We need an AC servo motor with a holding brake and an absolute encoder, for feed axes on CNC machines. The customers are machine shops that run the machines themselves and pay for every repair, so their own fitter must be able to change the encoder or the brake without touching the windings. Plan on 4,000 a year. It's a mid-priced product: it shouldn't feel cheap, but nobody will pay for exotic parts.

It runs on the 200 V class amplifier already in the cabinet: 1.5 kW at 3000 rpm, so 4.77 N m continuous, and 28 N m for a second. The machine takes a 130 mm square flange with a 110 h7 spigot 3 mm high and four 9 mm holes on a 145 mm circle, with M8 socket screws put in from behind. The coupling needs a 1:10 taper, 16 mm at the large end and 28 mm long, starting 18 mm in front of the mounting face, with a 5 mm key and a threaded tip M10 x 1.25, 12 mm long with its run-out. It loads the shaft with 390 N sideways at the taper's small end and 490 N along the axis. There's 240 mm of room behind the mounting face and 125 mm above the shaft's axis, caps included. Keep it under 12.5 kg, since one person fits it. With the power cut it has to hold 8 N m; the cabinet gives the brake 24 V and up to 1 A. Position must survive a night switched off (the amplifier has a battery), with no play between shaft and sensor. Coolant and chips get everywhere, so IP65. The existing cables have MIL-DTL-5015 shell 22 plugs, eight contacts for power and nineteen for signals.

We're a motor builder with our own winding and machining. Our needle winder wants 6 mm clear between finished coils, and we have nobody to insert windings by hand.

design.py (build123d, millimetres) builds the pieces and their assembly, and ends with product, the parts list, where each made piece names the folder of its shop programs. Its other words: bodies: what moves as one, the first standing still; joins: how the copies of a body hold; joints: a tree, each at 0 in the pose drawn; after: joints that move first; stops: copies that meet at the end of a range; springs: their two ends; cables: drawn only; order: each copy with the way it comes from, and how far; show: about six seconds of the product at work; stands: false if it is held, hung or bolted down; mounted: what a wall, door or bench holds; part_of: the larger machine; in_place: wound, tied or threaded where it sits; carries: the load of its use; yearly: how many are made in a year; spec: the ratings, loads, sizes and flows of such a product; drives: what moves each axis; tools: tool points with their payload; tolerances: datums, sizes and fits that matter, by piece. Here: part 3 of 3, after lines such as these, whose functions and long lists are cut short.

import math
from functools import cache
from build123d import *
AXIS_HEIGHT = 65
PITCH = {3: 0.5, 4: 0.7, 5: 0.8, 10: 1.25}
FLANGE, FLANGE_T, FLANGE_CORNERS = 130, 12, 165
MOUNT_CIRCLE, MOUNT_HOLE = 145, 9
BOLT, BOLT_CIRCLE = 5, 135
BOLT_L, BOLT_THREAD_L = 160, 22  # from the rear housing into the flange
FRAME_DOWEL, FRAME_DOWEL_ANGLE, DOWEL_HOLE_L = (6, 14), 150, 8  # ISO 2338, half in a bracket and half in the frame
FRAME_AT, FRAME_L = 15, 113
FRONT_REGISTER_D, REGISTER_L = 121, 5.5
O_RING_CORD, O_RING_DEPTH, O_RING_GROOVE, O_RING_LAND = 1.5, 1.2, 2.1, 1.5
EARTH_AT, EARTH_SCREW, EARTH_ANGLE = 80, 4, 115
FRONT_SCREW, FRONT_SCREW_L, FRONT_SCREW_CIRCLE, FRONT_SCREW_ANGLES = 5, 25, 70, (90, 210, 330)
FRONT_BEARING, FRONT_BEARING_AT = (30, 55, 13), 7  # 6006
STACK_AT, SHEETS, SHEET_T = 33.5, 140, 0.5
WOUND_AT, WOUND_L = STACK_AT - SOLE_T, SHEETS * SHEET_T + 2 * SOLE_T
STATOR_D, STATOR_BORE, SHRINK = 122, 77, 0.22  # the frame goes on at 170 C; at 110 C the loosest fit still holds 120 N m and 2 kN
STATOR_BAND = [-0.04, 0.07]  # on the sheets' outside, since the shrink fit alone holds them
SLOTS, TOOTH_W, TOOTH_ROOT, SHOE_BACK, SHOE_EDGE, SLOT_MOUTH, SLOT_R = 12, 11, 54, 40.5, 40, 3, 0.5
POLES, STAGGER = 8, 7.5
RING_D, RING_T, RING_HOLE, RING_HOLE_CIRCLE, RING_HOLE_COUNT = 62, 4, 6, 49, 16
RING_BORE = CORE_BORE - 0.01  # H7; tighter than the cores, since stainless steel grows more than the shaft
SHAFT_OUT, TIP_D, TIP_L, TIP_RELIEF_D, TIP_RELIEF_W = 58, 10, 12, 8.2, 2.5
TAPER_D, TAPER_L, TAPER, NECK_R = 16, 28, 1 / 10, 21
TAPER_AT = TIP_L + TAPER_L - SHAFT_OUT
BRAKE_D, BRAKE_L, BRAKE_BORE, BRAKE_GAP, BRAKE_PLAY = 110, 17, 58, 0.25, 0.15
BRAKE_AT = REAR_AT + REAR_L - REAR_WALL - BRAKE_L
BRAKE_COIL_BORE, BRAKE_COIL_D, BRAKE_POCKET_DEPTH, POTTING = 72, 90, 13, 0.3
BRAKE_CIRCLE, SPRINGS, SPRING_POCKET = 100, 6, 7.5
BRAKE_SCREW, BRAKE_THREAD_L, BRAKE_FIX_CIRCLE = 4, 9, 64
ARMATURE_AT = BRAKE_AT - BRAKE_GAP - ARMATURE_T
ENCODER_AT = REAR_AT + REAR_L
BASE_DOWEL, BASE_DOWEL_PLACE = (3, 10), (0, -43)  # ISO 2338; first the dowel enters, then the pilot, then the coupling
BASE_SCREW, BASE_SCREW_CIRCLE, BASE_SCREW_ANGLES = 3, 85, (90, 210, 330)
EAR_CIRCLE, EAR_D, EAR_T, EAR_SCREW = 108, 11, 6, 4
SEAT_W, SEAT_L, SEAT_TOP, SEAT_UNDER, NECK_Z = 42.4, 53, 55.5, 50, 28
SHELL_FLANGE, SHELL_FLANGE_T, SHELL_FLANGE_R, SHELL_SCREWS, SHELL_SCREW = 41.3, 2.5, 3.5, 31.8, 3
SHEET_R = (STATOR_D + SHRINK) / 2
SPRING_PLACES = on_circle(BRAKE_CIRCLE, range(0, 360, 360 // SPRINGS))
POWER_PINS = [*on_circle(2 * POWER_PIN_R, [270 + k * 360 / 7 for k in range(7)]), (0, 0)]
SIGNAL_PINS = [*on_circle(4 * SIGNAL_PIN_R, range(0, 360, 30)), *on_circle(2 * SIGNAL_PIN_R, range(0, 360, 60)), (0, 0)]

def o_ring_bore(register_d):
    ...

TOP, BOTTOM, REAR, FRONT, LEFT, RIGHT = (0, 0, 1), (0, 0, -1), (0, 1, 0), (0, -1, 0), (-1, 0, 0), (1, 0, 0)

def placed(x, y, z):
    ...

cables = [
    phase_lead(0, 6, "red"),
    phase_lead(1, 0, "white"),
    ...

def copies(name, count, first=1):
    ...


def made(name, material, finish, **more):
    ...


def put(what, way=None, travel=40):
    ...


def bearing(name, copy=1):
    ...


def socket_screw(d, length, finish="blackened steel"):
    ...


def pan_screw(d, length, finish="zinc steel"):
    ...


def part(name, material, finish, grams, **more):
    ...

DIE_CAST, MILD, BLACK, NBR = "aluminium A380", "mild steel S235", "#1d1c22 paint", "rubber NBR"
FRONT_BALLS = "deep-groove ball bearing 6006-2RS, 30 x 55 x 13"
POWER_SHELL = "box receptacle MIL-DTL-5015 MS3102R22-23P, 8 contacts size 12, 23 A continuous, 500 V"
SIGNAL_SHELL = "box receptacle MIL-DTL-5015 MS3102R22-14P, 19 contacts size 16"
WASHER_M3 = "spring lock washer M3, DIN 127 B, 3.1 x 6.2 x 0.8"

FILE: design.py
SHEET_STACK, COILS, MAGNETS = copies("Lamination", SHEETS), copies("Coil", SLOTS), copies("Magnet", 2 * POLES)
LINERS, SEPARATORS = copies("Slot liner", 2 * SLOTS), copies("Phase separator", SLOTS)
POWER_UNIT = ["Power receptacle-1", *copies("Power contact", len(POWER_PINS))]
SIGNAL_UNIT = ["Encoder receptacle-1", *copies("Signal contact", len(SIGNAL_PINS))]
SHAFT_TIP = [0, -SHAFT_OUT, AXIS_HEIGHT]
# Screws that go in with a medium-strength sealant, which locks them and closes the threads that pass through the case
SEALED_THREADS = [("Front screw", 3, "Retainer-1"), ("Plate screw", 3, "Brake body-1"), ("Brake screw", 3, "Brake body-1"), ("Base screw", 3, "Rear housing-1"),
                  ("Hub screw", 1, "Encoder spindle-1"), ("Board screw", 3, "Encoder base-1"), ("Housing screw", 4, "Rear housing-1"), ("Pedestal screw", 4, "Frame-1")]

product = {
    "name": "AC servo motor, 130 flange, 1.5 kW, with brake and absolute encoder",
    "yearly": 4000,
    "pieces": {
        **made("Front bracket", DIE_CAST, "aluminium", inside=BLACK),  # bright where it is machined, black on its edges too
        **made("Frame", "aluminium 6063-T6", BLACK),
        **made("Rear housing", DIE_CAST, BLACK),
        **made("Encoder housing", DIE_CAST, BLACK),
        **made("Pedestal", DIE_CAST, BLACK),
        **made("Rating label", "PET", "silver plastic"),
        **made("Lamination", "electrical steel M400-50A", "steel"),
        **made("Slot liner", "PET", "white plastic"),  # the film is faced with fleece, class F
        **made("Phase separator", "PET", "white plastic"),  # the same
        **made("Insulator", "PBT-GF30 V0", "white plastic"),
        **made("Coil", "copper", "copper", flexible=True),  # while it is wound; the resin makes it stiff
        **made("Connection board", "FR4", "green plastic"),
        **made("Winding guard", "PBT-GF30 V0", "white plastic"),
        **made("Shaft", "steel C45", "steel"),
        **made("Rotor core", "sintered steel", "steel"),
        **made("Balance ring", "stainless steel 304", "steel"),
        **made("Retainer", MILD, "zinc steel"),
        **made("Brake body", MILD, "zinc steel"),
        **made("Brake spring", "spring steel", "steel"),
        **made("Armature", MILD, "steel"),
        **made("Brake plate", MILD, "steel"),
        **made("Brake disc", "stainless steel 304", "steel"),
        **made("Brake lining", "bakelite", "brown plastic"),  # a phenolic friction compound for holding brakes, bought to a static friction of 0.35 or more
        **made("Brake spacer", "stainless steel 303", "steel"),
        **made("Brake hub", "steel C45", "steel"),
        **made("Coupling cross", "PPS-GF40", "brown plastic"),  # the grade with PTFE
        **made("Encoder base", DIE_CAST, "aluminium"),
        **made("Encoder spindle", "stainless steel 303", "steel"),
        **made("Code hub", "aluminium 6061-T6", "aluminium"),
        **made("Encoder board", "FR4", "green plastic"),
        **made("Encoder gasket", NBR, "black rubber"),
        **made("Pedestal gasket", NBR, "black rubber"),
        **made("Receptacle gasket", NBR, "black rubber"),
        **made("Cap", "LDPE", "#d42a36 plastic", flexible=True),
        "Front O-ring": {"bought": f"ORING {o_ring_bore(FRONT_REGISTER_D)}x{O_RING_CORD}"},
        "Rear O-ring": {"bought": f"ORING {o_ring_bore(STATOR_D)}x{O_RING_CORD}"},
        "Bolt washer": part("spring lock washer M5, DIN 7980, square section, 5.1 x 8.8 x 1.6", "spring steel", "blackened steel", 0.42),
        "Body bolt": part(f"long socket head cap screw M{BOLT} x {BOLT_L}, class 8.8", "steel", "blackened steel", 26.5,
                          threads=[{"male": True, "d": BOLT, "pitch": PITCH[BOLT], "from": [0, 0, BOLT_THREAD_L - BOLT_L], "to": [0, 0, -BOLT_L]}]),
        "Output key": part("parallel key DIN6885 A 5 x 5 x 20, steel C45", "steel C45", "steel", 3.7),
        "Hub key": part("parallel key DIN6885 A 8 x 7 x 18, steel C45", "steel C45", "steel", 7.2),
        "Core key": part("parallel key DIN6885 A 10 x 8 x 70, steel C45", "steel C45", "steel", 42.5),
        "Frame dowel": {"bought": f"ISO2338 {FRAME_DOWEL[0]}x{FRAME_DOWEL[1]}"},
        "Encoder dowel": {"bought": f"ISO2338 {BASE_DOWEL[0]}x{BASE_DOWEL[1]}"},
        "Magnet": part("arc magnet NdFeB N48SH, 25 x 37.5 x 4.7, nickel-plated", "neodymium", "nickel", 26.4),
        "Rotor band": part("glass banding tape 0.25, class F, resin-impregnated", "glass fibre", "tan plastic", 8, flexible=True),  # it runs straight from crown to crown
        "Oil seal": part("rotary shaft seal 30 x 47 x 7, type A, nbr", NBR, "black rubber", 15.8),
        "Front bearing inner ring": part(FRONT_BALLS, "bearing steel 100Cr6", "steel", 40),
        "Front bearing outer ring": part(FRONT_BALLS, "bearing steel 100Cr6", "steel", 76),
        "Rear bearing inner ring": {"bought": "BEARING 6204"},
        "Rear bearing outer ring": {"bought": "BEARING 6204"},
        "Encoder bearing inner ring": {"bought": "BEARING 698"},
        "Encoder bearing outer ring": {"bought": "BEARING 698"},
        "Front circlip": part("shaft circlip DIN 471 30 x 1.5, groove 28.6 x 1.6", "spring steel", "blackened steel", 3.2, flexible=True),
        "Hub circlip": part("shaft circlip DIN 471 25 x 1.2, groove 23.9 x 1.3", "spring steel", "blackened steel", 1.8, flexible=True),
        "Front washer": part("large or penny washer ISO7093 M5, 15 x 1, black zinc steel", "mild steel", "blackened steel", 1.2),
        "Front screw": socket_screw(FRONT_SCREW, FRONT_SCREW_L),
        "Rear wave washer": part("wave spring washer for bearing 6204, 46.6 x 39.2 x 0.6, 90 N", "spring steel", "blackened steel", 2.3, flexible=True),
        "Encoder wave washer": part("wave spring washer for bearing 626, 18.6 x 15.3 x 0.25, 25 N", "spring steel", "steel", 0.17, flexible=True),
        "Encoder spacer": part("shim ring 8 x 14 x 1, steel, DIN 988", "steel", "steel", 0.8),
        "Brake socket": part("wire-to-wire socket housing with crimp pins, 2 ways, pitch 2, keyed, 3 A, 125 C", "PA66", "white plastic", 0.5),
        "Brake plug": part("latching plug housing with crimp contacts, 2 ways, pitch 2, keyed, 3 A, 125 C", "PA66", "white plastic", 0.2),
        "Brake coil": part("potted brake coil 24 V 19 W, class F, 89.4 x 72.6 x 12.4", "copper", "brown plastic", 150),
        "Brake shim": part("shim ring 4 x 8 x 0.5, steel, DIN 988", "steel", "steel", 0.15),
        "Plate screw": {"bought": f"ISO10642 M{BRAKE_SCREW}x20"},
        "Brake screw": socket_screw(BRAKE_SCREW, 10),
        "Housing screw": socket_screw(EAR_SCREW, 12),
        "Base screw": socket_screw(BASE_SCREW, 10),
        "Hub screw": socket_screw(BASE_SCREW, 8),
        "Board screw": pan_screw(BASE_SCREW, 8),
        "Code disc": part("chrome-on-glass code disc 54 x 14 x 1, three nonius tracks", "glass", "clear", 5.3),
        "Infrared lamp": part("collimated infrared LED 850 nm, 1.5 V 0.03 W, TO-18", "glass", "clear", 0.3),
        "Photodiode array": part("phased photodiode array with amplifiers, nonius, 3.3 V, optoQFN 5 x 5", "epoxy", "black plastic", 0.08),
        "Slit mask": part("chrome-on-glass reticle 6 x 6 x 0.5", "glass", "clear", 0.05),
        "Harness socket": part("JST GH header SM08B-GHS-TB, 8 ways", "PA9T", "white plastic", 0.3),
        "Harness plug": part("JST GH housing GHR-08V-S with crimp contacts, 8 ways", "PBT", "white plastic", 0.2),
        "Earth lug": part("bare ring terminal 2.5 mm2, M4", "copper", "tin", 1.3),
        "Earth washer": part("spring lock washer M4, DIN 127 B, 4.1 x 7.6 x 0.9", "spring steel", "zinc steel", 0.19),
        "Earth screw": pan_screw(EARTH_SCREW, 6),
        "Power receptacle": part(POWER_SHELL, "aluminium", BLACK, 36),
        "Power contact": part(POWER_SHELL, "brass", "silver", 1.2),
        "Encoder receptacle": part(SIGNAL_SHELL, "aluminium", BLACK, 36),
        "Signal contact": part(SIGNAL_SHELL, "brass", "silver", 0.6),
        "Pedestal plain washer": {"bought": f"ISO7089 M{SHELL_SCREW}", "finish": "blackened steel"},
        "Receptacle plain washer": {"bought": f"ISO7089 M{SHELL_SCREW}", "finish": "nickel"},
        "Pedestal washer": part(WASHER_M3, "spring steel", "blackened steel", 0.11),
        "Receptacle washer": part(WASHER_M3, "spring steel", "nickel", 0.11),
        "Pedestal screw": pan_screw(SHELL_SCREW, 32, "blackened steel"),
        "Receptacle screw": pan_screw(SHELL_SCREW, 10, "nickel"),
    },
    "bodies": {
        "frame": ["Front bracket-1", "Frame-1"],
        # The brake's disc also floats along its spline, and the cross on its tongues
        "rotor": ["Shaft-1", "Output key-1", "Hub key-1", "Core key-1", *copies("Rotor core", 2), *MAGNETS, "Rotor band-1", *copies("Balance ring", 2),
                  "Front bearing inner ring-1", "Front circlip-1", "Rear bearing inner ring-1", "Brake hub-1", "Hub circlip-1", "Brake disc-1",
                  *copies("Brake lining", 2), "Coupling cross-1", "Encoder spindle-1", *copies("Encoder bearing inner ring", 2),
                  "Encoder spacer-1", "Code hub-1", "Code disc-1", "Hub screw-1"],
        "armature": ["Armature-1"],
    },
    "joins": [
        *[[a, b, "glue"] for a, b in zip(SHEET_STACK, SHEET_STACK[1:])],  # bonding varnish
        *[[sheet, "Frame-1", "press"] for sheet in SHEET_STACK],  # the frame is shrunk on every sheet
        # Impregnating resin bonds liners and insulators to the whole stack, and the turns to them and to each other
        *[[liner, SHEET_STACK[SHEETS // 2], "glue"] for liner in LINERS],
        *[[piece, liner, "glue"] for pieces in (COILS, SEPARATORS) for piece, liner in zip(pieces, LINERS)],
        *[[insulator, SHEET_STACK[-(k // SLOTS)], "glue"] for k, insulator in enumerate(copies("Insulator", 2 * SLOTS))],
        *[[coil, "Connection board-1", "solder"] for coil in COILS],
        ["Winding guard-1", "Connection board-1", "glue"],
        ["Frame dowel-1", "Front bracket-1", "press"], ["Frame dowel-2", "Rear housing-1", "press"], ["Encoder dowel-1", "Rear housing-1", "press"],
        *[[piece, "Shaft-1", "press"] for piece in (*copies("Rotor core", 2), *copies("Balance ring", 2), "Front bearing inner ring-1",
                                                    "Rear bearing inner ring-1", "Output key-1", "Hub key-1", "Core key-1")],
        *[[magnet, f"Rotor core-{k // POLES + 1}", "glue"] for k, magnet in enumerate(MAGNETS)],
        *[["Rotor band-1", magnet, "tie"] for magnet in MAGNETS],
        ["Oil seal-1", "Front bracket-1", "press"],
        *[[screw, into, "glue"] for name, count, into in SEALED_THREADS for screw in copies(name, count)],
        *[[washer, other, "glue"] for washer, screw in zip(copies("Front washer", 3), copies("Front screw", 3)) for other in (screw, "Front bracket-1")],  # the same sealant
        ["Brake coil-1", "Brake body-1", "glue"],
        *[[lining, "Brake disc-1", "glue"] for lining in copies("Brake lining", 2)],
        ["Encoder bearing outer ring-2", "Encoder base-1", "glue"],
        ["Code hub-1", "Encoder spindle-1", "glue"],  # retaining compound, which also fills the inner rings' play
        ["Code disc-1", "Code hub-1", "glue"],
        ["Infrared lamp-1", "Encoder base-1", "glue"],
        ["Slit mask-1", "Photodiode array-1", "glue"],
        ["Photodiode array-1", "Encoder board-1", "solder"],
        ["Harness socket-1", "Encoder board-1", "solder"],
        ["Harness plug-1", "Harness socket-1", "press"],  # it also latches
        ["Brake plug-1", "Brake socket-1", "press"],  # it also latches
        ["Brake socket-1", "Pedestal gasket-1", "clamp"],
        ["Cap-1", "Power receptacle-1", "press"],
        ["Cap-2", "Encoder receptacle-1", "press"],
        ["Rating label-1", "Frame-1", "glue"],
    ],
    "joints": [
        {"name": "brake", "type": "slide", "on": "frame", "moves": "armature", "at": [0, ARMATURE_AT, AXIS_HEIGHT], "axis": [0, 1, 0], "range": [0, BRAKE_GAP]},
        {"name": "shaft", "type": "hinge", "on": "frame", "moves": "rotor", "at": [0, FRONT_BEARING_AT, AXIS_HEIGHT], "axis": [0, 1, 0], "after": {"brake": BRAKE_GAP}},
    ],
    "stops": [
        {"joint": "brake", "at": 0, "between": ["Armature-1", "Brake lining-2"]},
        {"joint": "brake", "at": BRAKE_GAP, "between": ["Armature-1", "Brake body-1"]},
    ],

    "springs": [{"copy": spring, "from": ["armature", list(placed(*p, BRAKE_AT - BRAKE_GAP))], "to": ["frame", list(placed(*p, BRAKE_AT + BRAKE_POCKET_DEPTH))]}
                for spring, p in zip(copies("Brake spring", SPRINGS), SPRING_PLACES)],
    # All twelve coils and sixteen magnets drive the shaft, and the brake's coil pulls the armature
    "drives": [{"joint": "shaft", "by": ["Coil-1", "Magnet-1"], "rated": 4.77, "peak": 28, "speed": 18000, "brake": True}],
    "tools": [{"on": "Shaft-1", "at": SHAFT_TIP, "payload_kg": 40}],  # the 390 N that the tip may carry
    "carries": [{"on": ["Shaft-1"], "newtons": 390}],
    # Motor rail: the amplifier's three phases, 200 V class, on three contacts of the power receptacle: 8 A for the rated torque, 15 A at stall,
    #   50 A for a second at the peak. The amplifier has the fuses and the overload trip. The phases' leads are 2 mm2;
    #   the red, white and black leads go to the connection board, whose tracks make two branches of two coils a phase and close them in a star.
    # Earth: a fourth contact, the green lead, the lug and its own screw in the frame; bare joint faces and screws carry it on to the other housings.
    # Brake rail: 24 V, 0.8 A from the cabinet's fuse, relay and varistor on two more contacts; the yellow and blue leads go through a keyed plug to the brake coil.
    #   The machine's stop button drops that relay and the amplifier's contactor, so the springs close the brake.
    # Encoder rail: 5 V, 0.1 A and the 3.6 V battery from the amplifier on the encoder receptacle; eight grey wires (5 V, ground, battery,
    #   request pair, data pair, shield) end in the keyed plug on the board, which feeds the lamp through the red and black wires.
    "cables": cables,
    "order": [
        # Opened out flat, the teeth stand 31.3 apart and leave the needle 6.8 between finished coils; the stack is drawn closed throughout
        {"group": "stator", "steps": [
            put(SHEET_STACK[0]), *[put(sheet, REAR, 5) for sheet in SHEET_STACK[1:]],
            put(LINERS[:SLOTS], REAR, WOUND_L + 5), put(LINERS[SLOTS:], REAR, WOUND_L + 5),
            put(copies("Insulator", SLOTS), FRONT, 10), put(copies("Insulator", SLOTS, SLOTS + 1), REAR, 10),
            *[{"put": [coil], "in_place": "wound"} for coil in COILS],
            put(SEPARATORS, REAR, WOUND_L + 25), put("Connection board-1", REAR, 10), put("Winding guard-1", REAR, 10)]},  # soldered, guarded, flash-tested, then dipped in resin and cured
        {"group": "wound frame", "steps": [put("Frame-1"), put("@stator", REAR, FRAME_L + 5)]},
        # Rings and cores go on at 250 C, when they slide over their seat without scoring it
        # With the hub on, and before the retainer covers the front ring, putty in the rings' holes balances the rotor to G2.5
        {"group": "rotor", "steps": [
            put("Shaft-1"), put("Balance ring-1", REAR, 140), put("Core key-1", TOP, 30), *[put(piece, REAR, 140) for piece in ("Rotor core-1", "Rotor core-2", "Balance ring-2")],
            put(MAGNETS[:POLES], FRONT, 100), put(MAGNETS[POLES:], REAR, 100), {"put": ["Rotor band-1"], "in_place": "wound"},
            put("Hub key-1", BOTTOM, 30), put("Brake hub-1", REAR, 55), put("Hub circlip-1", REAR, 35),
            put("Retainer-1", FRONT, 90), put(bearing("Front bearing"), FRONT, 85), put("Front circlip-1", FRONT, 70), put(bearing("Rear bearing"), REAR, 30)]},
        {"group": "disc", "steps": [put("Brake disc-1"), put("Brake lining-1", FRONT, 10), put("Brake lining-2", REAR, 10)]},
        {"group": "brake", "steps": [
            put("Brake body-1"), put("Brake coil-1", FRONT, 20), put(copies("Brake spring", SPRINGS), FRONT, 20), put(copies("Brake spacer", 3), FRONT, 20),
            put("Armature-1", FRONT, 20), put("@disc", FRONT, 20), put(copies("Brake shim", 3), FRONT, 20),
            put("Brake plate-1", FRONT, 20), put(copies("Plate screw", 3), FRONT, 25)]},  # a mandrel centres the disc until the springs clamp it
        {"group": "rear end", "steps": [
            put("Rear housing-1"), put("Frame dowel-2", FRONT, 15), put("@brake", FRONT), put(copies("Brake screw", 3), REAR, 20), put("Encoder dowel-1", REAR, 15),
            put("Rear wave washer-1", FRONT), put("Rear O-ring-1", FRONT, 10)]},  # the seat's grease holds the washer
        {"group": "board", "steps": [put("Encoder board-1"), put("Photodiode array-1", FRONT, 10), put("Slit mask-1", FRONT, 10), put("Harness socket-1", REAR, 10)]},
        # The disc goes on the finished spindle: turning under a microscope, it is nudged until its tracks run true within 0.003, and its glue is cured by light.
        # The board is then shifted on its screws until the array's signals are even, and locked.
        {"group": "encoder", "steps": [
            put("Encoder base-1"), put(bearing("Encoder bearing", 2), FRONT, 30), put("Encoder wave washer-1", FRONT, 30), put("Encoder spacer-1", FRONT, 30),
            put(bearing("Encoder bearing"), FRONT, 30), put("Encoder spindle-1", FRONT, 35), put("Infrared lamp-1", REAR, 20),
            put("Code hub-1", REAR, 15), put("Hub screw-1", REAR, 15), put("Code disc-1", REAR, 15), put("@board", REAR, 15), put(copies("Board screw", 3), REAR, 15)]},
        {"group": "cover", "steps": [
            put("Encoder housing-1"), put("Receptacle gasket-2", TOP, 10), put(SIGNAL_UNIT, TOP, 15),
            put(copies("Receptacle plain washer", 4), TOP, 25), put(copies("Receptacle washer", 4), TOP, 25), put(copies("Receptacle screw", 4), TOP, 35)]},
        put("Front bracket-1"), put("Frame dowel-1", REAR, 15), put("@rotor", REAR, 90), put(copies("Front washer", 3), FRONT, 15), put(copies("Front screw", 3), FRONT, 30),
        put("Oil seal-1", FRONT, 70), put("Front O-ring-1", REAR, 150), put("@wound frame", REAR, 155),
        # With the rear end still 40 off, the brake's plug is passed out through the window, and its leads are drawn after it.
        # The bearing centres the housing for the last 14, and the shaft is turned until the hub's cone has entered the disc.
        put("@rear end", REAR, 50),
        put(copies("Bolt washer", 4), REAR, 10), put(copies("Body bolt", 4), REAR, BOLT_L + 5),
        put("Earth lug-1", TOP, 10), put("Earth washer-1", TOP, 10), put("Earth screw-1", TOP, 15),
        put("Pedestal gasket-1", TOP, 10), put("Brake socket-1", TOP, 10), put("Brake plug-1", RIGHT, 10),
        put("Pedestal-1", TOP, 15), put("Receptacle gasket-1", TOP, 10), put(POWER_UNIT, TOP, 15),
        put(copies("Pedestal plain washer", 4), TOP, 25), put(copies("Pedestal washer", 4), TOP, 25), put(copies("Pedestal screw", 4), TOP, 55),
        # With the base on its pilot, the spindle is turned by its screw until the tongue drops into the cross
        put("Coupling cross-1", REAR, 10), put("@encoder", REAR, 15), put(copies("Base screw", 3), REAR, 35), put("Harness plug-1", TOP, 30),
        put("Encoder gasket-1", REAR), put("@cover", REAR), put(copies("Housing screw", 4), REAR, 50),
        put("Output key-1", TOP, 10), put("Rating label-1", (-1, 0, 0), 10), put(copies("Cap", 2), TOP, 20),
    ],
    "show": [
        {"move": {"brake": BRAKE_GAP}, "seconds": 0.4},
        {"move": {"shaft": 1080}, "seconds": 2.2},
        {"move": {"shaft": 900}, "seconds": 0.7},
        {"move": {"shaft": 990}, "seconds": 0.5},
        {"move": {"shaft": 0}, "seconds": 1.8},
        {"move": {"brake": 0}, "seconds": 0.4},
    ],
    "tolerances": {"Balance ring": {"features": [{"at": [RING_BORE / 2, 0, RING_T / 2], "size": "H7"}]},
                   "Lamination": {"features": [{"at": [SHEET_R, 0, SHEET_T / 2], "size": STATOR_BAND}]}},
    "stands": False,
    "mounted": ["Front bracket-1"],
    "part_of": "feed axis of a CNC machine",
    "spec": {
        "size": [FLANGE, SHAFT_OUT + ENCODER_AT + SEAT_L, None], "grams": 11000, "volts": 200, "watts": 1500, "ip": 65,
        "mates": [["Front bracket-1", f"PCD {MOUNT_CIRCLE}"], ["Shaft-1", "M10x1.25"]],
        "loads": [{"on": "Shaft-1", "newtons": 390, "way": [0, 0, -1], "at": [0, TAPER_AT - TAPER_L, AXIS_HEIGHT]},
                  {"on": "Shaft-1", "newtons": 490, "way": [0, 1, 0], "at": SHAFT_TIP}, {"joint": "shaft", "newton_metres": 28}],
    },
}
